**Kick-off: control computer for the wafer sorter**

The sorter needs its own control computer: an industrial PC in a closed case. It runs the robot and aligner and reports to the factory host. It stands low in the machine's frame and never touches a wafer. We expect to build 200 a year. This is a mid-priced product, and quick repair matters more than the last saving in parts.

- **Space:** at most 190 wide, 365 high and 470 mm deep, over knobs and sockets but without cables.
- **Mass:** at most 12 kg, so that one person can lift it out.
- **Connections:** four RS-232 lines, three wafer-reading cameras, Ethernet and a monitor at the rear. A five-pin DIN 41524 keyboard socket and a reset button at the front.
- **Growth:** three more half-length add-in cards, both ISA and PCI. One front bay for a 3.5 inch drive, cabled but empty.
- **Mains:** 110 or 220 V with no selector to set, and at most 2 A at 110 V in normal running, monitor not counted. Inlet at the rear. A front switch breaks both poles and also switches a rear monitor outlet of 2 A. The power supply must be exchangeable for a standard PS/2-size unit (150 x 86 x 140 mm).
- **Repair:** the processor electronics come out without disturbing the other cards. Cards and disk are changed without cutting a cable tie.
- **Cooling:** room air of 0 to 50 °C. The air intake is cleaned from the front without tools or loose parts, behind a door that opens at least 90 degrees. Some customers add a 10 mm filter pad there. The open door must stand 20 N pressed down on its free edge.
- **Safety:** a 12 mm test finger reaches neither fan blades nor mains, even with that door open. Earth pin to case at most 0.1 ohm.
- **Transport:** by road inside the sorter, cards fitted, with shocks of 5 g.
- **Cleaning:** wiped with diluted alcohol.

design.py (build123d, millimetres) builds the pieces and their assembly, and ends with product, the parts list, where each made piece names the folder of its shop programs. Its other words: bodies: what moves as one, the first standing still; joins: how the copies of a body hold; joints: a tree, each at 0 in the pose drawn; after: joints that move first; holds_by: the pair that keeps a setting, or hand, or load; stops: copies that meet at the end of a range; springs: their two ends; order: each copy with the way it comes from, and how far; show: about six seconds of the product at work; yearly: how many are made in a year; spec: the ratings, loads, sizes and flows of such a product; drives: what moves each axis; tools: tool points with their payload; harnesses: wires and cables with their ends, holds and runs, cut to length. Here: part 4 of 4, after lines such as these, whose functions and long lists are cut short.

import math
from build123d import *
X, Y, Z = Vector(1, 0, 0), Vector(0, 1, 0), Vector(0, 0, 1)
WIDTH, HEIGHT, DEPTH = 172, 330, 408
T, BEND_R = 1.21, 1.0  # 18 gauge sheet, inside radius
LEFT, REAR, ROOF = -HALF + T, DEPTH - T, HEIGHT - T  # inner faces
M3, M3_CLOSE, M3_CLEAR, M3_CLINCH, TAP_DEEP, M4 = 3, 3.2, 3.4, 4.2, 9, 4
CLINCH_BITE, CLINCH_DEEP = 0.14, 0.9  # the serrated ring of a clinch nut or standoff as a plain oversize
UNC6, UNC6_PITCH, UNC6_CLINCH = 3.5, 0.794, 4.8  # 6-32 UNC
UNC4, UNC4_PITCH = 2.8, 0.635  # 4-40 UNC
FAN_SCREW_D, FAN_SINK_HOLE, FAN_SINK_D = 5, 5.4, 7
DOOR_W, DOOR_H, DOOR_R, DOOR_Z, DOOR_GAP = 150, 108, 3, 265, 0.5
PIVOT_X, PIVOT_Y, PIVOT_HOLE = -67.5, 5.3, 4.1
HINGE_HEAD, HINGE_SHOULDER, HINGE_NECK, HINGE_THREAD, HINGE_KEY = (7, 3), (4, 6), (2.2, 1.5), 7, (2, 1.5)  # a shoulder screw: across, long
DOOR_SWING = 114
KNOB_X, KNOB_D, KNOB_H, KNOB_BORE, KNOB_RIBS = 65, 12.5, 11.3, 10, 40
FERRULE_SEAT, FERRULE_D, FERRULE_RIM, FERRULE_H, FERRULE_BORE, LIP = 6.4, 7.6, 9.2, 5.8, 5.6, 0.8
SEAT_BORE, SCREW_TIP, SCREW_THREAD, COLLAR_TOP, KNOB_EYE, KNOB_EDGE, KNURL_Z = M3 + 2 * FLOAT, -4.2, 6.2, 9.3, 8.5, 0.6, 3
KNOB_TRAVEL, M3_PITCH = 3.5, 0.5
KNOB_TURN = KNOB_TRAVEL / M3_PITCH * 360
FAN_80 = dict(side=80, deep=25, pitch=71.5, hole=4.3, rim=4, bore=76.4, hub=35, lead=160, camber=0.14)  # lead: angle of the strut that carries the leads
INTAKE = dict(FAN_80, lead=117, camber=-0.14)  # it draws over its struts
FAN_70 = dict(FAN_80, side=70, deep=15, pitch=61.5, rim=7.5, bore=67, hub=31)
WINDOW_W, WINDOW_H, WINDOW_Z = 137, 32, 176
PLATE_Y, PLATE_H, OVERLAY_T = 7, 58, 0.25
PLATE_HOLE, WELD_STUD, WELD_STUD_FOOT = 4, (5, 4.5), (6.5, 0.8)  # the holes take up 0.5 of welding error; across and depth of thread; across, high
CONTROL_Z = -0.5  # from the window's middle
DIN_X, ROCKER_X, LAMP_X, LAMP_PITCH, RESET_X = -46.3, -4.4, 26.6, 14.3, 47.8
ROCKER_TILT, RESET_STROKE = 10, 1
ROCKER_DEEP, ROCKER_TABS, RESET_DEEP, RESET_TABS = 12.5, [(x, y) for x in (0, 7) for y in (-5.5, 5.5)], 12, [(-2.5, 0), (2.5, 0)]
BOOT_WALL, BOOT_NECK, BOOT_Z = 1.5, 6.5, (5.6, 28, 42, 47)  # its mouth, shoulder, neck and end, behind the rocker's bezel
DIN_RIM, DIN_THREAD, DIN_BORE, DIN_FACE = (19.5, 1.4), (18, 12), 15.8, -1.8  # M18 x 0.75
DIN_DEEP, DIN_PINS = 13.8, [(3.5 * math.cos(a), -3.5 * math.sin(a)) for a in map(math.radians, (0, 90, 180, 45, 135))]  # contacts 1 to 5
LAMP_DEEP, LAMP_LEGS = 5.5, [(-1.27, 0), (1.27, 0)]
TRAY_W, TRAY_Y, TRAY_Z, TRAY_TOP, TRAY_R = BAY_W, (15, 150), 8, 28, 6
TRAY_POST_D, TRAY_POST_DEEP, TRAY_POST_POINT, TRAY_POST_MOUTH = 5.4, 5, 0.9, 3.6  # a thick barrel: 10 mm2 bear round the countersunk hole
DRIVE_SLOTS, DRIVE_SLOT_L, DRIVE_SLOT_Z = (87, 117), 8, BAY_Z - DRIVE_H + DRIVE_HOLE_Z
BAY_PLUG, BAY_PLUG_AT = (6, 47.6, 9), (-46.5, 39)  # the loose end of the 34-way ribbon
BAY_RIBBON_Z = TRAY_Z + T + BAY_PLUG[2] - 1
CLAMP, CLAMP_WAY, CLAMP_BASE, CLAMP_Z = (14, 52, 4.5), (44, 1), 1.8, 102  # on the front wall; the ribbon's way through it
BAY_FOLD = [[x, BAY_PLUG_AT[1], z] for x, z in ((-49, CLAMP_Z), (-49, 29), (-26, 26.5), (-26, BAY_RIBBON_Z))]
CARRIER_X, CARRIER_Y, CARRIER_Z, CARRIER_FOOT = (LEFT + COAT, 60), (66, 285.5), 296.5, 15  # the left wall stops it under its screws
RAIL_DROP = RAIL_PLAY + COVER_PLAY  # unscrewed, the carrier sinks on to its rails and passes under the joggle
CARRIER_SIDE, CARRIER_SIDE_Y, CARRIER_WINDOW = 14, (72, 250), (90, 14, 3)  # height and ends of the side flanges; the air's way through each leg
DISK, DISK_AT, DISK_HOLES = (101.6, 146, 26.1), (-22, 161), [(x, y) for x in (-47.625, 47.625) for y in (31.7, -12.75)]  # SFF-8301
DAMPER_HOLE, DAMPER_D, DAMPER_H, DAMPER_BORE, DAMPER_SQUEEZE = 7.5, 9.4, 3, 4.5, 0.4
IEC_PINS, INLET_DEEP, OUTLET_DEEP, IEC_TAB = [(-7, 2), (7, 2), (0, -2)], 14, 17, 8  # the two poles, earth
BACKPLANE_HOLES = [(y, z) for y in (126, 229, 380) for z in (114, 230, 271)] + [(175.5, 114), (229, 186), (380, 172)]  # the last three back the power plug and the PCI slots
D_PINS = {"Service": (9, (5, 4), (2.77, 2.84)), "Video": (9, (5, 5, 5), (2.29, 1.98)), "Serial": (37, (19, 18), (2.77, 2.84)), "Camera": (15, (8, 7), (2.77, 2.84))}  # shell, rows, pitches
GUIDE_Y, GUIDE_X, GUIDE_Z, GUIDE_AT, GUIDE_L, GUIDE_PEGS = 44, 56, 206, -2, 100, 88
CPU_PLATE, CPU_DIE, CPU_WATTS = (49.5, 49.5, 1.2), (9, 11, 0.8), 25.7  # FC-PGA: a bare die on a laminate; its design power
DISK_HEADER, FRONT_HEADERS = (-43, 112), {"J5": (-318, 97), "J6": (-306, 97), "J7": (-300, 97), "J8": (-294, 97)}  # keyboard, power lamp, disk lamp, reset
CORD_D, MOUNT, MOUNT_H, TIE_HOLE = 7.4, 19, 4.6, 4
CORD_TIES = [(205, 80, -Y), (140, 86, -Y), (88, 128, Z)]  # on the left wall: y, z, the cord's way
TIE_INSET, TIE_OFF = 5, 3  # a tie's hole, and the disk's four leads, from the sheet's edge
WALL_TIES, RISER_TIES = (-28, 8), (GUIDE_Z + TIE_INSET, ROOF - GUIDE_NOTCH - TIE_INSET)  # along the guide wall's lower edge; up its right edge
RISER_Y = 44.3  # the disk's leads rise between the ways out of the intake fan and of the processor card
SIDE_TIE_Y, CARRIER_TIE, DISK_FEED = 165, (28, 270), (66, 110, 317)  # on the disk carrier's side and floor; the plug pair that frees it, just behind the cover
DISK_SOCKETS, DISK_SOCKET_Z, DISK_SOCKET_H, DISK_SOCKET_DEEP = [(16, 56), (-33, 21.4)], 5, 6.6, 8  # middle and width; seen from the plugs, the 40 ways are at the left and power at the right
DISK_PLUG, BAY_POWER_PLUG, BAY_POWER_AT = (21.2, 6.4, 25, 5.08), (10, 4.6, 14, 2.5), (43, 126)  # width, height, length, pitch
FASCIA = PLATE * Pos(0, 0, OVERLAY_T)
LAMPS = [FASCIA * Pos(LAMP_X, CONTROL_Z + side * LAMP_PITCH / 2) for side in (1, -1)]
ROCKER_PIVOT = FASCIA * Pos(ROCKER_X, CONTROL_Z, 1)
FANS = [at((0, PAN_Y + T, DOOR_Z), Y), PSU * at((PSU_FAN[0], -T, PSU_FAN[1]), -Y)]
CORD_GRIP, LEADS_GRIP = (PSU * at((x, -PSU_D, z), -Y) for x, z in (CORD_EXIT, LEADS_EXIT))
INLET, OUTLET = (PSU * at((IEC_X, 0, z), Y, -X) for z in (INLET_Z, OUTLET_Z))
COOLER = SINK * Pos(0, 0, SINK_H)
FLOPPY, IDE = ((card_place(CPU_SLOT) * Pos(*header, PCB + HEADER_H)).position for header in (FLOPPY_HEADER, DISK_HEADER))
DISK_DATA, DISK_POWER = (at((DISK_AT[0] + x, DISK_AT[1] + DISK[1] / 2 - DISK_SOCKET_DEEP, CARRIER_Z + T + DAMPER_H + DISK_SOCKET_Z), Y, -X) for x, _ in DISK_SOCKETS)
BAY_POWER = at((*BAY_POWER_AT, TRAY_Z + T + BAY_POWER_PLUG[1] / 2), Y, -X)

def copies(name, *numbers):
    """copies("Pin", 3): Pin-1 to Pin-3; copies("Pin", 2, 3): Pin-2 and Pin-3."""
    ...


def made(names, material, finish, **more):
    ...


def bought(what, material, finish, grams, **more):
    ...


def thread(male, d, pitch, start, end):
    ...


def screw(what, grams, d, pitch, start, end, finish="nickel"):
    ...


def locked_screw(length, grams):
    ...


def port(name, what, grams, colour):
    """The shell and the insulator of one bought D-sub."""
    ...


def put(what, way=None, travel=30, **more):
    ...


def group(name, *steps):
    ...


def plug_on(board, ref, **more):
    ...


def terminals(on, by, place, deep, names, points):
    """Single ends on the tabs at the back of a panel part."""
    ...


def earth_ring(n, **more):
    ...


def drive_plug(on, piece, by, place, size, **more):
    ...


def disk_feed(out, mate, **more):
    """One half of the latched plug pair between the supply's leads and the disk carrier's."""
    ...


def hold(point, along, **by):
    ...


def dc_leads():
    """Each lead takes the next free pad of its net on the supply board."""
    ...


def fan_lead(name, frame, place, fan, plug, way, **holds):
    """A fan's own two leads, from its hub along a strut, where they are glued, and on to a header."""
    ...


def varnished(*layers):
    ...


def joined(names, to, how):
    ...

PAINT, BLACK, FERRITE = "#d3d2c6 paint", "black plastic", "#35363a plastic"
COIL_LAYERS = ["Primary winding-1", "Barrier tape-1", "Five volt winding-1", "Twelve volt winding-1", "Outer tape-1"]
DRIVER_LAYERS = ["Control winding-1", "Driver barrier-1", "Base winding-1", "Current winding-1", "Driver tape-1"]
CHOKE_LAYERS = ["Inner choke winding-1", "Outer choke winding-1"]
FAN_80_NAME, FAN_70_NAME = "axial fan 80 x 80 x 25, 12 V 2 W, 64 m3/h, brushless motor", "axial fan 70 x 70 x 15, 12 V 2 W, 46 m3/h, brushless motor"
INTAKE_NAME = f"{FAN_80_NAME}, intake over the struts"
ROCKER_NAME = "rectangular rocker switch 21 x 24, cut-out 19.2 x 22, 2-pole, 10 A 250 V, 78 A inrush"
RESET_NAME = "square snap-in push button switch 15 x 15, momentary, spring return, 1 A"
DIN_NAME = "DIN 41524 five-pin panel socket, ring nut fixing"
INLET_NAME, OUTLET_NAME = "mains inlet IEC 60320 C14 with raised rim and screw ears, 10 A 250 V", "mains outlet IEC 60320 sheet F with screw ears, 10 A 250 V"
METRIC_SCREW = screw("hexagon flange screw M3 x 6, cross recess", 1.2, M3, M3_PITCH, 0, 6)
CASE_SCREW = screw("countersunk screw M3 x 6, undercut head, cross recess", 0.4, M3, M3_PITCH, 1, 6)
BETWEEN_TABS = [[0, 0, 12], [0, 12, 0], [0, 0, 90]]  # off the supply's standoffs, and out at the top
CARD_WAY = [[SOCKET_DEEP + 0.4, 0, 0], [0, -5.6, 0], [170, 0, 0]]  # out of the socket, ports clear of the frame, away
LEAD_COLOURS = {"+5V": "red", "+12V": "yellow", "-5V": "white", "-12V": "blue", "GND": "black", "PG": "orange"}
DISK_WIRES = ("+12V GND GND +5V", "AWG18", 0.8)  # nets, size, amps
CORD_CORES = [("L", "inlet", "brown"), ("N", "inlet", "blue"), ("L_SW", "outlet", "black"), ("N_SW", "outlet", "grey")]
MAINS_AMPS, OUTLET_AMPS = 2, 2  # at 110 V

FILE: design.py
# Supplies and loads:
#   mains 110 V 2 A / 220 V 1 A: inlet > five-core cord > rocker (both poles) > outlet > supply board (fuse T3.15 A); cord and outlet lie before that fuse
#   the computer takes about 80 W; the supply's full 150 W would draw 2.6 A at 110 V
#   earth, one wire to a stud: inlet > outlet; inlet > supply box > cord > case > control plate; cover, door and bay plates by their screws, on faces masked from paint
#   supply board: filter > bridge and doubler > half bridge, its bases fed by the driver > transformer > rectifiers > choke; an overload, 6.25 V on +5 V or 100 C on the rectifiers' sink latches it off
#   +5 V 18 A, +12 V 4.2 A, -5 V and -12 V 0.5 A (each behind a resettable fuse): supply board > twelve-way AT plug > backplane > cards; +5 V and +12 V > bay, and by a plug pair > disk
#   power good ends at a test pad of the backplane: the processor card holds itself in reset below 4.54 V on +5 V, 3.08 V on +3.3 V or 1.54 V on its core
#   fans, 12 V, each behind a resettable fuse: supply fan from the supply board, intake fan from the backplane, cooler from the processor card
#   reset, both lamps and the keyboard socket: headers of the processor card; 40-way ribbon to the disk, 34-way ribbon to the bay
MAINS = {
    "name": "Mains", "after": "Fan screw-1",
    "ends": {"inlet": terminals("Mains inlet-1", "solder", INLET, INLET_DEEP + IEC_TAB, "N L PE", IEC_PINS),
             "outlet": terminals("Mains outlet-1", "solder", OUTLET, OUTLET_DEEP + IEC_TAB, "L_SW N_SW PE", IEC_PINS),
             "stud": earth_ring(1), "box": earth_ring(2), "case": earth_ring(3, after="Earth washer-3"),
             "board": plug_on("Supply board", "J1"),
             "rear": hold((CORD_GRIP * Pos(0, 0, -35)).position, Y, by="strip"),
             "front": hold((-42, 84, 174), (4, -1, 0), by="strip"),
             "rocker": {**terminals("Rocker housing-1", "spade 4.8", FASCIA * Pos(ROCKER_X, CONTROL_Z), ROCKER_DEEP + 1, "L N L_SW N_SW", ROCKER_TABS), "after": "Supply screw-1"}},
    "holds": {"grip": hold(CORD_GRIP.position, -Y, by="Cord bushing-1"), "fork": hold((-48.5, 345, 58), (0, 2, -1)),
              "boot": hold((FASCIA * Pos(ROCKER_X, CONTROL_Z, -BOOT_Z[2] - 2)).position, -Y, by="Rocker boot-1", after="Rocker boot-1"),
              **{f"tie{k}": hold((LEFT + MOUNT_H + CORD_D / 2, y, z), way, tie=f"Tie mount-{k}", after="Supply screw-1") for k, (y, z, way) in enumerate(CORD_TIES, 1)}},
    "runs": [["inlet", 55, "fork"], ["outlet", 42, "fork"], ["board", 58, "fork"], ["stud", 90, [-40, 380, 14], [-34, 374, 38], "fork"], ["box", 120, [-68, 275, 84], [-68, 325, 84], [-60, 325, 76], "rear"],
             ["fork", 49, "rear", 35, "grip", 69, "tie1", 66, "tie2", 76, "tie3", 66, "front"], {"via": ["front", 56, "boot"], "cover": "sleeve"}, ["boot", 20, "rocker"],
             ["front", 104, [-28, 68, 165], [-45, 55, 162], [-72, 50, 163], "case"]],
    "cables": [{"kind": "5x0.75 mains cord", "d": CORD_D, "from": "rear", "to": "front",
                "cores": [*([net, net, net, colour, MAINS_AMPS + OUTLET_AMPS] for net, _, colour in CORD_CORES), ["PE", "PE", "PE", "green-yellow", 0]]}],
    "wires": [*([net, f"{a}.{net}", f"{b}.{net}", f"0.75 mm2 {colour}", MAINS_AMPS + OUTLET_AMPS] for net, socket, colour in CORD_CORES for a, b in ((socket, "rear"), ("front", "rocker"))),
              ["L_SW", "outlet.L_SW", "board.1", "0.75 mm2 brown", MAINS_AMPS], ["N_SW", "outlet.N_SW", "board.2", "0.75 mm2 blue", MAINS_AMPS],
              *(["PE", a, b, "0.75 mm2 green-yellow"] for a, b in (("inlet.PE", "stud.1"), ("inlet.PE", "outlet.PE"), ("box.1", "rear.PE"), ("front.PE", "case.1")))],
}
PLATE_EARTH = {
    "name": "Plate earth", "after": "Earth washer-5", "ends": {"case": earth_ring(4), "plate": earth_ring(5)},
    "runs": [["case", 70, [-79, 26, 160], [-66, 16, 161], "plate"]], "wires": [["PE", "case.1", "plate.1", "0.75 mm2 green-yellow"]],
}
DC_LEADS = {
    "name": "DC leads", "after": "Sink screw-1",  # soldered while the board lies on the bench
    "ends": {"board": plug_on("Supply board", "J2", by="solder", out=list(Z)),
             "backplane": plug_on("Backplane", "J1", after="Supply screw-1"),
             "feed": disk_feed(-Y, "Disk lead.feed", after="Carrier screw-1"),
             "bay": drive_plug("Drive tray-1", "Bay power plug-1", "JST EH 4", BAY_POWER, BAY_POWER_PLUG, after="Bay power plug-1")},
    "holds": {"grip": hold(LEADS_GRIP.position, -Y, by="Lead bushing-1", after="Lead bushing-1"), "fork": hold((44, 228, 76), -Y), "splay": hold((-12, 178, 118), (-3, -1, 1)),
              **{f"riser{k}": hold((GUIDE_X + TIE_OFF, RISER_Y, z), Z, tie="Guide wall-1", after="Supply screw-1") for k, z in enumerate(RISER_TIES, 1)}},
    "runs": [["board", 75, "grip", 40, "fork"], {"via": ["fork", 100, "splay"], "cover": "ties"}, ["splay", 52, "backplane"], ["fork", 125, "bay"],
             {"via": ["fork", 255, [42, 190, 88], [38, 100, 138], [57, 50, 174], "riser1", 96, "riser2", 68, "feed"], "cover": "sleeve"}],  # tied against the guide wall's edge
    "wires": dc_leads(),
}
DISK_LEAD = {
    "name": "Disk lead", "after": "Disk plug-1",  # it stays on the carrier
    "ends": {"feed": disk_feed(Y, "DC leads.feed"), "disk": drive_plug("Disk-1", "Disk plug-1", "pluggable 5.08 4", DISK_POWER, DISK_PLUG)},
    "holds": {"side": hold((CARRIER_X[1] - T / 2, SIDE_TIE_Y, CARRIER_Z + CARRIER_SIDE + TIE_OFF), Y, tie="Disk carrier-1"),
              "floor": hold((*CARRIER_TIE, CARRIER_Z + T + TIE_OFF), -X, tie="Disk carrier-1")},
    "runs": [["feed", 47, "side", 125, [50, 215, 308], [48, 255, 302], "floor", 100, [-35, 274, 304], "disk"]],
    "wires": [[net, f"feed.{pin}", f"disk.{pin}", f"{DISK_WIRES[1]} {LEAD_COLOURS[net]}", DISK_WIRES[2]] for pin, net in enumerate(DISK_WIRES[0].split(), 1)],
}
FRONT_LEADS = {
    "name": "Front leads", "after": "Disk lamp-1",
    "ends": {"socket": terminals("Keyboard insert-1", "solder", FASCIA * Pos(DIN_X, CONTROL_Z), DIN_DEEP + 5, "1 2 - 4 5", DIN_PINS),
             **{name: terminals(f"{name.title()} lamp-1", "solder", place, LAMP_DEEP + 4, "A K", LAMP_LEGS) for name, place in zip(("power", "disk"), LAMPS)},
             "reset": terminals("Reset housing-1", "solder", FASCIA * Pos(RESET_X, CONTROL_Z), RESET_DEEP + 5, "1 2", RESET_TABS),
             **{ref: plug_on("Processor card", ref, after="Bracket screw-1", keyed="marked housings") for ref in FRONT_HEADERS}},
    "holds": {**{f"tie{k}": hold((x, GUIDE_Y + T / 2, GUIDE_Z - 1.8), X, tie="Guide wall-1", after="Plate screw-1") for k, x in enumerate(WALL_TIES, 1)},
              "low": hold((33, 60, 197), (0, 1, 1)), "high": hold((33, 80, 230), (0, 1, 3))},
    "runs": [["socket", 55, "tie1", 37, "tie2", 35, "low"], *({"via": [end, 60, "low"], "cover": "twisted"} for end in ("power", "disk", "reset")), {"via": ["low", 42, "high"], "cover": "sleeve"},
             *(["high", 45, ref] for ref in FRONT_HEADERS)],
    "wires": [*([net, f"J5.{pin}", f"socket.{pin}", f"AWG26 {colour}", amps] for net, pin, colour, amps in
                (("KBCLK", 1, "yellow", 0.01), ("KBDATA", 2, "white", 0.01), ("GND", 4, "black", 0.3), ("KB5V", 5, "red", 0.3))),
              *([net, a, b, f"AWG26 {colour}", 0.01] for net, a, b, colour in
                (("LAMP", "J6.1", "power.A", "orange"), ("GND", "J6.2", "power.K", "black"), ("BUSY", "J7.1", "disk.A", "red"), ("BUSY#", "J7.2", "disk.K", "white"),
                 ("RESET#", "J8.1", "reset.1", "blue"), ("GND", "J8.2", "reset.2", "black")))],
}
DISK_RIBBON = {
    "name": "Disk ribbon", "after": "Shoulder screw-1",
    "ends": {"card": plug_on("Processor card", "J4", exit=list(X), after="Carrier screw-1"),
             "disk": {"on": "Disk-1", "by": "IDC 40", "at": list((DISK_DATA * Pos(0, 0, DISK_SOCKET_DEEP)).position), "out": list(Y), "row": list(X), "exit": list(-Z)}},  # pin 1 beside the power plug
    "runs": [{"via": ["card", 222, [58, IDE.Y, IDE.Z - 4], [66, IDE.Y, 279], [58, IDE.Y, 290], [DISK_DATA.position.X, IDE.Y, 290], [DISK_DATA.position.X, 238, 290], "disk"], "dressed": True}],
    "cables": [{"kind": "ribbon 40-way", "from": "card", "to": "disk", "amps": 0.1}],
}
RIBBON_X, RIBBON_Y = 56, T + CLAMP_BASE + CLAMP_WAY[1] / 2  # down past the cards, and along the front wall
BAY_RIBBON = {
    "name": "Bay ribbon", "after": "Bay plug-1",
    "ends": {"card": plug_on("Processor card", "J3", exit=list(X)),
             "bay": {"on": "Drive tray-1", "drawn": "Bay plug-1", "by": "IDC 34", "at": [BAY_PLUG_AT[0] + BAY_PLUG[0] / 2, BAY_PLUG_AT[1], BAY_RIBBON_Z], "out": list(X), "row": list(-Y)}},
    "holds": {"clamp": hold((0, RIBBON_Y, CLAMP_Z), -X, by="Ribbon clamp-1", row=list(Z))},
    "runs": [{"via": ["card", 315, [RIBBON_X, FLOPPY.Y, FLOPPY.Z - 4], [RIBBON_X, FLOPPY.Y, CLAMP_Z], [RIBBON_X, RIBBON_Y, CLAMP_Z], "clamp",
                      204, [BAY_FOLD[0][0], RIBBON_Y, CLAMP_Z], *BAY_FOLD, "bay"], "dressed": True}],
    "cables": [{"kind": "ribbon 34-way", "from": "card", "to": "bay", "amps": 0.1}],
}
product = {
    "name": "Wafer sorter control computer",
    "yearly": 200,
    "pieces": {
        **made("Chassis, Bottom panel, Top panel, Filter pan, Slot frame, Guide wall, Bar lug, Carrier rail, Supply rest, Cover, Door, Control plate, Bay plate, Drive tray", "steel DC01", PAINT),
        **made("Disk carrier, Supply base, Supply lid, Hold down bar", "galvanised steel DX51D", "zinc steel"),
        **made("Slot blank, Processor bracket, Serial bracket, Camera bracket", "steel DC01", "nickel"),
        **made("Backplane, Processor card, Serial card, Camera card, Supply board", "FR4", "#1d6b3a plastic"),
        **made("Weld boss", "mild steel S235", PAINT),
        **made("Ferrule", "cold-heading steel C10C", "nickel", set=True),
        **made("Thumbscrew", "stainless steel 303", "stainless steel", threads=[thread(True, M3, M3_PITCH, (0, 0, SCREW_TIP), (0, 0, SCREW_TIP + SCREW_THREAD))]),
        **made("Knob", "aluminium 6061-T4", "aluminium", set=True),
        **made("Knob spring", "stainless steel 304", "stainless steel"),
        **made("Sink clip", "stainless spring steel 301", "stainless steel", flexible=True),
        **made("Overlay", "PC", "#566878 plastic"),
        **made("Die guard", "PC", BLACK),
        **made("Rating label, Supply label, Supply insulator", "PET", "white plastic"),
        **made("Supply heat sink, Rectifier heat sink, Processor heat sink, Bridge heat sink", "aluminium 6063-T6", "aluminium"),
        **made("Primary winding, Five volt winding, Twelve volt winding, Control winding, Base winding, Current winding, Inner choke winding, Outer choke winding", "copper winding", "copper"),
        **made("Barrier tape, Outer tape, Driver barrier, Driver tape", "insulation winding", "#d9b93a plastic"),
        **made("Transformer wrap, Driver wrap", "PET", "#d9b93a plastic"),
        **made("Choke base", "vulcanised fibre", "#7a3b2e plastic"),
        **made("Short pad, Long pad", "rubber EPDM", "black rubber"),
        "Fan frame": bought(FAN_80_NAME, "pbt, glass-filled", BLACK, 44),
        "Fan rotor": bought(FAN_80_NAME, "pbt, glass-filled", BLACK, 30),
        "Intake frame": bought(INTAKE_NAME, "pbt, glass-filled", BLACK, 44),
        "Intake rotor": bought(INTAKE_NAME, "pbt, glass-filled", BLACK, 30),
        "Fan label": bought("self-adhesive hub seal 31, supplied on the fan", "PET", "#35c4ae plastic", 0.1),
        "Cooler frame": bought(FAN_70_NAME, "pbt, glass-filled", BLACK, 30),
        "Cooler rotor": bought(FAN_70_NAME, "pbt, glass-filled", BLACK, 20),
        "Keyboard socket": bought(DIN_NAME, "brass", "nickel", 8, threads=[thread(True, DIN_THREAD[0], 0.75, (0, 0, 0), (0, 0, -DIN_THREAD[1]))]),
        "Keyboard insert": bought(DIN_NAME, "pbt", BLACK, 3),
        "Keyboard nut": bought("ring nut M18 x 0.75", "brass", "nickel", 2.7, threads=[thread(False, DIN_THREAD[0], 0.75, (0, 0, 0), (0, 0, 2.5))]),
        "Rocker housing": bought(ROCKER_NAME, "pa66", BLACK, 4.9),
        "Rocker": bought(ROCKER_NAME, "pa66", BLACK, 1.6),
        "Rocker boot": bought("insulating boot for a rocker switch 21 x 24", "silicone rubber", "black rubber", 5),
        "Lamp holder": bought("snap-in holder for a 5 mm LED", "pa66", BLACK, 0.1),
        "Power lamp": {"bought": "LED 5", "finish": "#2f8a4c plastic"},
        "Disk lamp": {"bought": "LED 5", "finish": "#8c1428 plastic"},
        "Reset housing": bought(RESET_NAME, "pc", "#c9cbcb plastic", 3),
        "Reset cap": bought(RESET_NAME, "pc", "#c8283c plastic", 0.4),
        "Disk": bought("3.5 inch IDE hard disk, 20 GB, 5 V and 12 V, 7 W", "aluminium", "aluminium", 560,
                       threads=[thread(False, UNC6, UNC6_PITCH, (x, y, 0), (x, y, 6)) for x, y in DISK_HOLES]),
        "Bay plug": bought("IDC ribbon plug, 34 ways at 2.54", "pbt", "#c4c6c6 plastic", 3.5),
        "Disk plug": bought("disk drive power plug, 4 ways at 5.08", "pa66", "white plastic", 2.5),
        "Bay power plug": bought("floppy drive power plug, 4 ways at 2.5", "pa66", "white plastic", 0.6),
        "Tie mount": bought("self-adhesive cable tie mount 19 x 19", "pa66", "white plastic", 0.9),
        "Ribbon clamp": bought("self-adhesive flat cable clamp for 34 ways, 52 x 14", "pa66", "white plastic", 2.3),
        "Damper": bought("disk damping grommet 7.5 x 4.5", "rubber", "#2a56a8 rubber", 0.6),
        "Mains inlet": bought(INLET_NAME, "pa6", BLACK, 8.5),
        "Pole pin": bought(INLET_NAME, "brass", "nickel", 1.1),
        "Earth pin": bought(INLET_NAME, "brass", "nickel", 1.3),
        "Mains outlet": bought(OUTLET_NAME, "pa6", BLACK, 14),
        "Outlet contact": bought(OUTLET_NAME, "brass", "nickel", 0.7),
        "Cord bushing": bought("strain relief bushing, hole 12.7 x 11.4, round cord 7.2", "pa6", BLACK, 1.6),
        "Lead bushing": bought("strain relief bushing for a 1.2 panel, hole 22.2 x 19.6, closing to 12", "pa66", BLACK, 5),
        "Power transistor": bought("NPN switching transistor UTC MJE13007G-TF3-T or MJF13007, 400 V 8 A, insulated TO-220F", "epoxy, copper", BLACK, 2),
        "Rectifier": bought("double Schottky rectifier MBRF3045CT, 45 V 30 A, insulated TO-220F", "epoxy, copper", BLACK, 2),
        "Fast rectifier": bought("double ultrafast rectifier MURF1620CT, 200 V 16 A, insulated TO-220F", "epoxy, copper", BLACK, 2),
        "Thermostat": bought("bimetal thermostat KSD-01F H100, closes at 100 C, TO-220 with insulated tab", "pbt, copper", BLACK, 1.8),
        "Sink compound": bought("heat sink compound, zinc oxide in silicone, 0.8 W/mK, spread 0.05 thick", "filled silicone", "white plastic", 0.02),
        "Transformer bobbin": bought("upright coil former EI33, 6 + 6 pins", "bakelite", BLACK, 6),
        "Transformer core": bought("ferrite E core EI33, MnZn power grade", "ferrite", FERRITE, 30),
        "Transformer yoke": bought("ferrite I core EI33, MnZn power grade", "ferrite", FERRITE, 10),
        "Driver bobbin": bought("upright coil former EI16, 5 + 3 pins", "bakelite", BLACK, 1),
        "Driver core": bought("ferrite E core EI16, MnZn power grade", "ferrite", FERRITE, 2.6),
        "Driver yoke": bought("ferrite I core EI16, MnZn power grade", "ferrite", FERRITE, 0.7),
        "Bulk capacitor": bought("electrolytic capacitor 330 uF 200 V, 18 x 36", "aluminium", "#1c2440 plastic", 14),
        "Choke core": bought("iron powder ring core T106-26, 26.9 x 14.5 x 11.1, coated", "iron powder", "#d9c53a paint", 30),
        "ISA socket": bought("card edge connector ISA, 98 contacts at 2.54", "pbt", BLACK, 18),
        "PCI socket": bought("card edge connector PCI, 120 contacts at 1.27", "pps", "#ece6d2 plastic", 11),
        "Card guide": bought("snap-in card guide 100 mm, for 1.6 mm boards", "pa66", "#e8e4d4 plastic", 7),
        **port("Service", "D-sub 9 right-angle board plug", (8, 0.1), BLACK),
        **port("Video", "D-sub HD15 right-angle board socket", (8, 0.8), "#2a56a8 plastic"),
        **port("Serial", "D-sub 37 right-angle board socket", (19, 3), BLACK),
        **port("Camera", "D-sub 15 right-angle board socket", (10, 1.2), BLACK),
        "Network port": bought("RJ45 screened board socket", "tinned brass, pbt", "nickel", 5),
        "Processor socket": bought("ZIF processor socket, 370 pins", "lcp", "#ece6d2 plastic", 18),
        "Processor": bought(f"processor 370 pins, FC-PGA, 850 MHz, 1.7 V {CPU_WATTS} W", "laminate, copper", "#2e5e46 plastic", 10),
        "Thermal pad": bought("self-adhesive phase-change thermal pad 16 x 16, bond line 0.05, 3 W/mK", "filled polymer", "#b9a3ad plastic", 0.03),
        "Host bridge": bought("host bridge chip 82443BX, ball grid 35 x 35, 3.3 V 2.9 W", "laminate, copper", BLACK, 5),
        "Memory socket": bought("DIMM socket, 168 contacts", "lcp", BLACK, 9),
        "Memory module": bought("SDRAM DIMM 128 MB, 168 contacts", "FR4", "#1d6b3a plastic", 18),
        **{name: {"bought": "CLINCH M3"} for name in ("Bar nut", "Bay nut", "Cover nut", "Mounting nut", "Door nut", "Drive nut", "Carrier nut", "Lid nut", "Socket nut", "Bracket nut")},
        **{name: {"bought": "ISO7045 M3x6"} for name in ("Lid screw", "Bar screw", "Bay screw")},
        **{name: locked_screw(8, 0.9) for name in ("Board screw", "Sink screw", "Thermostat screw", "Backplane screw")},
        "Plate screw": locked_screw(6, 0.8), "Device screw": locked_screw(10, 1), "Cooler screw": locked_screw(25, 1.7),
        "Cover screw": CASE_SCREW, "Carrier screw": CASE_SCREW,
        "Tray screw": screw("countersunk screw M3 x 5, undercut head, cross recess", 0.4, M3, M3_PITCH, 1, 5),
        "Hinge screw": screw("shoulder screw 4 x 6, M3, 12.9", 1.7, M3, M3_PITCH, HINGE_NECK[1], HINGE_THREAD, "blackened steel"),
        "Hinge shim": bought("shim ring 4 x 8 x 0.5, steel, DIN 988", "steel", "steel", 0.15),
        "Supply nut": bought("self-clinching nut 6-32", "steel", "zinc steel", 0.5, threads=[thread(False, UNC6, UNC6_PITCH, (0, 0, 1.8), (0, 0, -CLINCH_DEEP))]),
        "Supply screw": screw("hexagon flange screw 6-32 x 6, cross recess", 1.3, UNC6, UNC6_PITCH, 0, 6),
        "Plate stud": bought("tapped weld stud ISO 13918 IT, M3, 5 x 6", "steel", PAINT, 0.7, threads=[thread(False, M3, M3_PITCH, (0, 0, PLATE_Y - T), (0, 0, PLATE_Y - T - WELD_STUD[1]))]),
        "Tray standoff": bought("blind self-clinching standoff M3 x 8, barrel 5.4", "steel", PAINT, 1.1, threads=[thread(False, M3, M3_PITCH, (0, 0, TRAY_Z), (0, 0, TRAY_Z - TRAY_POST_DEEP))]),
        "Backplane standoff": {"bought": "STANDOFF M3x10"}, "Supply standoff": {"bought": "STANDOFF M3x8"},
        "Earth stud": {"bought": "STUD M4x10"}, "Earth nut": {"bought": "ISO4032 M4"},
        "Earth washer": bought("toothed lock washer M4, DIN 6797 A, 4.3 x 8", "zinc steel", "zinc steel", 0.1),
        "Lock washer": bought("spring lock washer M4, DIN 127 B, 4.1 x 7.6 x 0.9", "zinc steel", "zinc steel", 0.2),
        "Drive screw": METRIC_SCREW, "Bracket screw": METRIC_SCREW,
        "Socket screw": screw("countersunk screw M3 x 8, undercut head, cross recess", 0.5, M3, M3_PITCH, 1, 8, "blackened steel"),
        "Fan screw": screw("self-tapping fan screw 5 x 10, countersunk", 1.3, FAN_SCREW_D, -1.6, 1, 10),
        "Intake screw": screw("self-tapping fan screw 5 x 10, pan head", 1.6, FAN_SCREW_D, -1.6, 0, 10),
        "Shoulder screw": screw("disk shoulder screw 6-32, shoulder 4.5 x 7.2", 2, UNC6, UNC6_PITCH, 2 * DAMPER_H + T, 2 * DAMPER_H + T + 4),
        "Jack post": screw("D-sub hexagon jack screw 4-40 x 5", 0.8, UNC4, UNC4_PITCH, 0, 5),
    },
    "bodies": {
        "case": ["Chassis-1"],
        "door": ["Door-1", "Ferrule-1", "Knob spring-1"],
        "thumbscrew": ["Thumbscrew-1", "Knob-1"],
        "rocker": ["Rocker-1"],
        "reset": ["Reset cap-1"],
        "intake rotor": ["Intake rotor-1"],
        "supply rotor": ["Fan rotor-1"],
        "cooler rotor": ["Cooler rotor-1"],
    },
    "joins": [
        # Spot welds; the bosses are tacked, and the plate's studs shot on through a template that sits in the window
        *joined(["Bottom panel-1", "Top panel-1", "Filter pan-1", "Slot frame-1", "Guide wall-1", *copies("Plate stud", 4)], "Chassis-1", "weld"),
        *joined(["Guide wall-1", *copies("Carrier rail", 2)], "Top panel-1", "weld"), *joined(["Bar lug-1", *copies("Supply rest", 2)], "Bottom panel-1", "weld"),
        *joined(copies("Weld boss", 2), "Filter pan-1", "weld"),
        # Self-clinching parts
        ["Bar nut-1", "Bar lug-1", "press"], ["Bar nut-2", "Disk carrier-1", "press"], ["Door nut-1", "Filter pan-1", "press"], ["Earth stud-5", "Control plate-1", "press"],
        *joined(copies("Cover nut", 2) + copies("Mounting nut", 2), "Bottom panel-1", "press"),
        *joined(copies("Cover nut", 3, 4) + copies("Mounting nut", 3, 4), "Top panel-1", "press"),
        *joined([*copies("Backplane standoff", len(BACKPLANE_HOLES)), *copies("Earth stud", 3, 4), *copies("Bay nut", 4)], "Chassis-1", "press"),
        *joined(copies("Bracket nut", 8), "Slot frame-1", "press"),
        *joined(copies("Tray standoff", 4) + copies("Drive nut", 2), "Drive tray-1", "press"),
        *joined(copies("Carrier nut", 4), "Disk carrier-1", "press"),
        *joined([*copies("Supply nut", 4), *copies("Lid nut", 6), *copies("Socket nut", 4), *copies("Supply standoff", 4), *copies("Earth stud", 2)], "Supply base-1", "press"),
        # Door: the ferrule is flared, the screw's collar knurled
        ["Ferrule-1", "Door-1", "stake"], ["Thumbscrew-1", "Knob-1", "press"],
        # Self-adhesive films and mounts; the bar's pads are cemented
        ["Rating label-1", "Chassis-1", "glue"], *joined(["Supply label-1", "Supply insulator-1"], "Supply base-1", "glue"), ["Overlay-1", "Control plate-1", "glue"],
        ["Fan label-1", "Intake frame-1", "glue"], ["Fan label-2", "Fan frame-1", "glue"], *joined(["Thermal pad-1", "Die guard-1"], "Processor heat sink-1", "glue"),
        *joined(["Short pad-1", *copies("Long pad", 2)], "Hold down bar-1", "glue"), *joined([*copies("Tie mount", len(CORD_TIES)), "Ribbon clamp-1"], "Chassis-1", "glue"),
        # Snap-in parts, and the boot that is stretched over the rocker
        ["Rocker boot-1", "Rocker housing-1", "press"],
        *joined(["Rocker housing-1", "Reset housing-1", *copies("Lamp holder", 2)], "Control plate-1", "snap"),
        ["Power lamp-1", "Lamp holder-1", "snap"], ["Disk lamp-1", "Lamp holder-2", "snap"],
        ["Card guide-1", "Guide wall-1", "snap"], *joined(["Cord bushing-1", "Lead bushing-1"], "Supply base-1", "snap"),
        # Loose in the empty bay
        *joined(["Bay plug-1", "Bay power plug-1"], "Drive tray-1", "rests"),
        # Within the bought sockets; the dents of the shells and the barbs of the contacts are not drawn
        ["Keyboard insert-1", "Keyboard socket-1", "crimp"], *([f"{name} insert-1", f"{name} port-1", "crimp"] for name in D_PINS),
        *joined([*copies("Pole pin", 2), "Earth pin-1"], "Mains inlet-1", "press"), *joined(copies("Outlet contact", 3), "Mains outlet-1", "press"),
        *varnished("Transformer core-1", "Transformer yoke-1", "Transformer bobbin-1", *COIL_LAYERS), *varnished("Driver core-1", "Driver yoke-1", "Driver bobbin-1", *DRIVER_LAYERS),
        *varnished("Choke core-1", *CHOKE_LAYERS, "Choke base-1"), *([f"{name} wrap-1", f"{name} yoke-1", "glue"] for name in ("Transformer", "Driver")),
        # Boards
        *joined([*copies("Power transistor", 2), "Rectifier-1", "Fast rectifier-1", "Thermostat-1", *copies("Bulk capacitor", 2), "Transformer bobbin-1", "Driver bobbin-1"], "Supply board-1", "solder"),
        ["Choke base-1", "Supply board-1", "glue"],
        *joined([*copies("ISA socket", 3), *copies("PCI socket", 5)], "Backplane-1", "solder"),
        *joined(["Service port-1", "Video port-1", "Network port-1", "Processor socket-1", "Memory socket-1", "Host bridge-1"], "Processor card-1", "solder"),
        ["Serial port-1", "Serial card-1", "solder"], ["Camera port-1", "Camera card-1", "solder"],
        ["Memory module-1", "Memory socket-1", "press"],  # held by spring contacts and two latches
        ["Sink clip-1", "Processor socket-1", "snap"], ["Bridge heat sink-1", "Host bridge-1", "glue"],
    ],
    "joints": [
        {"name": "door", "type": "hinge", "on": "case", "moves": "door", "at": [PIVOT_X, PIVOT_Y, DOOR_Z], "axis": [0, 0, -1], "range": [0, DOOR_SWING],
         "after": {"thumbscrew": KNOB_TURN}, "holds_by": "hand"},
        # The thumbscrew rides on the door, but its thread runs in the nut on the case
        {"name": "thumbscrew", "type": "screw", "on": "door", "moves": "thumbscrew", "at": [KNOB_X, 0, DOOR_Z], "axis": [0, -1, 0], "pitch": M3_PITCH, "range": [0, KNOB_TURN]},
        {"name": "rocker", "type": "hinge", "on": "case", "moves": "rocker", "at": list(ROCKER_PIVOT.position), "axis": [0, 0, 1], "range": [0, 2 * ROCKER_TILT],
         "holds_by": ["Rocker housing-1", "Rocker-1"]},
        {"name": "reset", "type": "slide", "on": "case", "moves": "reset", "at": [RESET_X, PLATE_Y, WINDOW_Z + CONTROL_Z], "axis": [0, 1, 0], "range": [0, RESET_STROKE]},
        {"name": "intake fan", "type": "hinge", "on": "case", "moves": "intake rotor", "at": list(FANS[0].position), "axis": [0, -1, 0]},
        {"name": "supply fan", "type": "hinge", "on": "case", "moves": "supply rotor", "at": list(FANS[1].position), "axis": [0, -1, 0]},
        {"name": "cooler fan", "type": "hinge", "on": "case", "moves": "cooler rotor", "at": list(COOLER.position), "axis": [0, 0, -1]},
    ],
    "stops": [
        {"joint": "door", "at": 0, "between": ["Door-1", "Filter pan-1"]},
        {"joint": "door", "at": DOOR_SWING, "between": ["Door-1", "Chassis-1"]},
        {"joint": "thumbscrew", "at": 0, "between": ["Thumbscrew-1", "Ferrule-1"]},
        {"joint": "thumbscrew", "at": KNOB_TURN, "between": ["Knob-1", "Ferrule-1"]},
        {"joint": "reset", "at": 0, "between": ["Reset cap-1", "Reset housing-1"]},
        {"joint": "reset", "at": RESET_STROKE, "between": ["Reset cap-1", "Reset housing-1"]},
    ],
    "springs": [{"copy": "Knob spring-1", "from": ["door", [KNOB_X, -LIP, DOOR_Z]], "to": ["thumbscrew", [KNOB_X, -FERRULE_H, DOOR_Z]]}],
    "drives": [  # hub motors: 3000 and 3800 rpm; three tenths of their power reach the blades
        {"joint": "intake fan", "by": ["Intake frame-1", "Intake rotor-1"], "rated": 0.002, "peak": 0.004, "speed": 18000, "brake": False},
        {"joint": "supply fan", "by": ["Fan frame-1", "Fan rotor-1"], "rated": 0.002, "peak": 0.004, "speed": 18000, "brake": False},
        {"joint": "cooler fan", "by": ["Cooler frame-1", "Cooler rotor-1"], "rated": 0.0015, "peak": 0.003, "speed": 22800, "brake": False},
    ],
    "tools": [{"on": "Drive tray-1", "at": [0, sum(TRAY_Y) / 2, DRIVE_SLOT_Z], "payload_kg": 1}],  # the drive that the bay takes
    "order": [
        # The welded case
        put("Chassis-1"), put([*copies("Backplane standoff", len(BACKPLANE_HOLES)), *copies("Earth stud", 3, 4)], -X), put(copies("Plate stud", 4), Y), put(copies("Bay nut", 4), Y),
        group("pan", put("Filter pan-1"), put("Weld boss-1", -Z), put("Weld boss-2", Z), put("Door nut-1", Y)), put("@pan", path=[[0, 40, 0], [0, 0, 140]]),
        group("frame", put("Slot frame-1"), put(copies("Bracket nut", 8), -X, 10)), put("@frame", path=[[8, 0, 0], [0, -40, 0], [180, 0, 0]]),
        put("Guide wall-1", X, 180),
        group("lug", put("Bar lug-1"), put("Bar nut-1", -X)),
        group("bottom", put("Bottom panel-1"), put(copies("Cover nut", 2) + copies("Mounting nut", 2), Z), put("@lug", Z), put(copies("Supply rest", 2), Z)), put("@bottom", -Z, 40),
        group("top", put("Top panel-1"), put(copies("Cover nut", 3, 4) + copies("Mounting nut", 3, 4), -Z), put(copies("Carrier rail", 2), -Z)), put("@top", Z, 40),
        # Fan, door and controls
        put("Card guide-1", Y), group("intake fan", put(["Intake frame-1", "Intake rotor-1"]), put("Fan label-1", -Y)), put("@intake fan", X, 140), put(copies("Intake screw", 4), -Y),
        group("knob", put("Knob-1"), put("Thumbscrew-1", Y)),
        group("door", put("Door-1"), put("Ferrule-1", -Y), put("Knob spring-1", -Y), put("@knob", -Y)), put("Hinge shim-1", path=[[0, 0, 10], [0, -30, 0]]), put("@door", -Y),
        # The hinge screws go in with thread locker, from the front, while the door stands open; the order has it shut
        *(put(f"Hinge screw-{k}", path=[[0, 0, way * 20], [20, 0, 0], [0, -30, 0]]) for k, way in ((1, 1), (2, -1))),
        group("controls", put("Control plate-1"), put("Earth stud-5", -Y), put("Overlay-1", -Y), put(["Keyboard socket-1", "Keyboard insert-1"], -Y), put("Keyboard nut-1", Y),
              put(["Rocker housing-1", "Rocker-1"], -Y), put(["Reset housing-1", "Reset cap-1"], -Y), put(copies("Lamp holder", 2), -Y), put(["Power lamp-1", "Disk lamp-1"], Y)),
        put("@controls", path=[[0, 20, 0], [170, 0, 0]]), put(copies("Plate screw", 4), Y),
        # Backplane and drive tray
        put(copies("Tie mount", len(CORD_TIES)), X), put("Ribbon clamp-1", Y),
        group("backplane", put("Backplane-1"), put([*copies("ISA socket", 3), *copies("PCI socket", 5)], X)), put("@backplane", X, 180), put(copies("Backplane screw", len(BACKPLANE_HOLES)), X),
        group("tray", put("Drive tray-1"), put(copies("Tray standoff", 4), Z), put("Drive nut-1", -X), put("Drive nut-2", X), put("Drive screw-1", -X), put("Drive screw-2", X)),
        put("@tray", path=[[0, 5, 5], [160, 0, 0]]), put(copies("Tray screw", 4), -Z),
        put(copies("Bay plate", 2), -Y), put(copies("Bay screw", 4), -Y),
        # Supply; the cord's bushing goes in shut on the cord, though it is listed before it
        group("transformer", put("Transformer bobbin-1"), *[put(layer, in_place="wound") for layer in COIL_LAYERS], put("Transformer core-1", Z), put("Transformer yoke-1", -Z), put("Transformer wrap-1", -Z)),
        group("driver", put("Driver bobbin-1"), *[put(layer, in_place="wound") for layer in DRIVER_LAYERS], put("Driver core-1", Z), put("Driver yoke-1", -Z), put("Driver wrap-1", -Z)),
        group("choke", put("Choke core-1"), *[put(layer, in_place="wound") for layer in CHOKE_LAYERS], put("Choke base-1", -Z)),
        group("primary sink", put("Supply heat sink-1"), put(copies("Sink compound", 2), -X), put(copies("Power transistor", 2), -X), put(copies("Device screw", 2), -X)),
        group("secondary sink", put("Rectifier heat sink-1"), put(copies("Sink compound", 3, 4), X), put(["Rectifier-1", "Fast rectifier-1"], X), put(copies("Device screw", 3, 4), X),
              put("Sink compound-5", -X), put("Thermostat-1", -X), put("Thermostat screw-1", -X)),
        group("supply board", put("Supply board-1"), put("@transformer", Z, 60), put("@driver", Z, 60), put("@choke", Z, 60), put(copies("Bulk capacitor", 2), Z, 60),
              put("@primary sink", Z), put("@secondary sink", Z), put(copies("Sink screw", 4), -Z)),
        group("supply fan", put(["Fan frame-1", "Fan rotor-1"]), put("Fan label-2", Y)),
        group("supply", put("Supply base-1"), put(copies("Supply nut", 4) + copies("Socket nut", 4), -Y), put(copies("Lid nut", 2), X, 10), put(copies("Lid nut", 3, 4), -X, 10),
              put(copies("Lid nut", 5, 6), -Z, 10), put([*copies("Supply standoff", 4), "Earth stud-1"], -Z), put("Earth stud-2", -Y), put("Earth washer-1", Z), put("Earth washer-2", Y),
              put("Supply insulator-1", path=BETWEEN_TABS), put("@supply board", path=BETWEEN_TABS), put(copies("Board screw", 4), Z), put(["Cord bushing-1", "Lead bushing-1"], -Y),
              put("Supply label-1", Y), put(["Mains inlet-1", *copies("Pole pin", 2), "Earth pin-1"], Y), put(["Mains outlet-1", *copies("Outlet contact", 3)], Y),
              put(copies("Socket screw", 4), Y), put("@supply fan", Z, 100), put(copies("Fan screw", 4), Y),
              put("Lock washer-1", Z), put("Earth nut-1", Z, 90), put("Lock washer-2", Y), put("Earth nut-2", Y),
              put("Supply lid-1", Z, 100), put(copies("Lid screw", 2), -X), put(copies("Lid screw", 3, 4), X), put(copies("Lid screw", 5, 6), Z)),
        put("@supply", path=[[0, -20, 0], [180, 0, 0]]), put(copies("Supply screw", 4), Y), put("Rocker boot-1", Y),
        put(copies("Earth washer", 3, 4), X), put("Earth washer-5", Y), put(copies("Lock washer", 3, 4), X), put(copies("Earth nut", 3, 4), X), put("Lock washer-5", Y), put("Earth nut-5", Y),

        # Cards; the jack posts take thread locker
        group("sink", put("Processor heat sink-1"), put(["Thermal pad-1", "Die guard-1"], Z)), group("cooler", put(["Cooler frame-1", "Cooler rotor-1"])),
        group("processor card", put("Processor card-1"), put(["Service port-1", "Service insert-1", "Video port-1", "Video insert-1", "Network port-1", "Processor socket-1", "Memory socket-1", "Host bridge-1"], -Z),
              put("Processor bracket-1", Y), put(copies("Jack post", 4), Y), put("Processor-1", -Z), put("@sink", -Z), put("Sink clip-1", -Z, 40),
              put("@cooler", -Z), put(copies("Cooler screw", 4), -Z), put("Bridge heat sink-1", -Z), put("Memory module-1", -Z)),
        group("serial card", put("Serial card-1"), put(["Serial port-1", "Serial insert-1"], -Z), put("Serial bracket-1", Y), put(copies("Jack post", 5, 6), Y)),
        group("camera card", put("Camera card-1"), put(["Camera port-1", "Camera insert-1"], Z), put("Camera bracket-1", Y), put(copies("Jack post", 7, 8), Y)),
        put("@processor card", path=CARD_WAY), put("@serial card", path=CARD_WAY), put("@camera card", path=CARD_WAY),
        put(copies("Slot blank", 5), path=[[12, 0, 0], [0, -14, 0], [170, 0, 0]]), put(copies("Bracket screw", 8), X, 60),
        # Disk and hold-down bar; the disk takes both its plugs before the carrier goes in
        group("disk", put("Disk carrier-1"), put(copies("Carrier nut", 4), -Z, 10), put("Bar nut-2", -X), put(copies("Damper", 4), -Z), put("Disk-1", Z, 40), put(copies("Shoulder screw", 4), -Z),
              put("Disk plug-1", path=[[0, 12, 0], [0, 0, 40]])),
        put("@disk", path=[[0, 0, -RAIL_DROP], [180, 0, 0]]), put(copies("Carrier screw", 4), Z),
        put("Bay plug-1", path=[[12, 0, 0], [0, 0, 60], [130, 0, 0]]), put("Bay power plug-1", path=[[0, 0, 40], [80, 0, 0]]),
        group("bar", put("Hold down bar-1"), put(["Short pad-1", *copies("Long pad", 2)], -X)), put("@bar", X, 60), put(copies("Bar screw", 2), X),
        # Closing
        put("Cover-1", X), put(copies("Cover screw", 2), -Z), put(copies("Cover screw", 3, 4), Z), put("Rating label-1", -Y),
    ],
    "harnesses": [
        MAINS, PLATE_EARTH, DC_LEADS, DISK_LEAD, FRONT_LEADS, DISK_RIBBON, BAY_RIBBON,
        fan_lead("Intake fan lead", "Intake frame-1", FANS[0], INTAKE, plug_on("Backplane", "J2", after="Backplane screw-1"),
                 [108, [-30, 24, 215], [-72, 37, 201], "wall", 125, [-68, 104, 185], [-50, 126, 140]], wall=hold((LEFT + 1.6, 65, 195), Y, by="tape", on="Chassis-1", after="Backplane screw-1")),
        fan_lead("Supply fan lead", "Fan frame-1", FANS[1], FAN_80, plug_on("Supply board", "J3", after="Fan screw-1"), [48, [-25, 392, 76], "tie1", 73, [20, 378, 88], "tie2", 80, [66, 372, 60]],
                 **{f"tie{k}": hold((FANS[1] * Pos(side * FAN_80["pitch"] / 2, FAN_80["side"] / 2, FAN_80["deep"] + 1.5)).position, X, tie="Fan frame-1") for k, side in ((1, -1), (2, 1))}),
        fan_lead("Cooler lead", "Cooler frame-1", COOLER, FAN_70, plug_on("Processor card", "J9", after="Cooler screw-1"), [52, [7, 76, 235], [14, 73, 244]]),
    ],
    "show": [
        {"move": {"thumbscrew": KNOB_TURN}, "seconds": 1},
        {"move": {"door": 100}, "seconds": 1},
        {"move": {"rocker": 2 * ROCKER_TILT}, "seconds": 0.3},
        {"light": True, "seconds": 0.3},
        {"move": {"intake fan": 2160, "supply fan": 2160, "cooler fan": 3240}, "seconds": 2, "steady": True},
        {"move": {"reset": RESET_STROKE}, "seconds": 0.2},
        {"move": {"reset": 0}, "seconds": 0.2},
        {"move": {"door": 0}, "seconds": 0.8},
        {"move": {"thumbscrew": 0}, "seconds": 0.7},
    ],
    "spec": {
        "size": [WIDTH, None, HEIGHT],
        "grams": 9000,
        "volts": 220, "watts": 150, "range_c": [0, 50],  # it also runs on 110 V; the watts are the supply's rated output
        "mates": [["Mains inlet-1", "IEC 60320 C14"], ["Mains outlet-1", "IEC 60320 sheet F"], ["Keyboard insert-1", "DIN 41524"], ["Drive tray-1", "3.5 inch drive bay"]],
    },
}
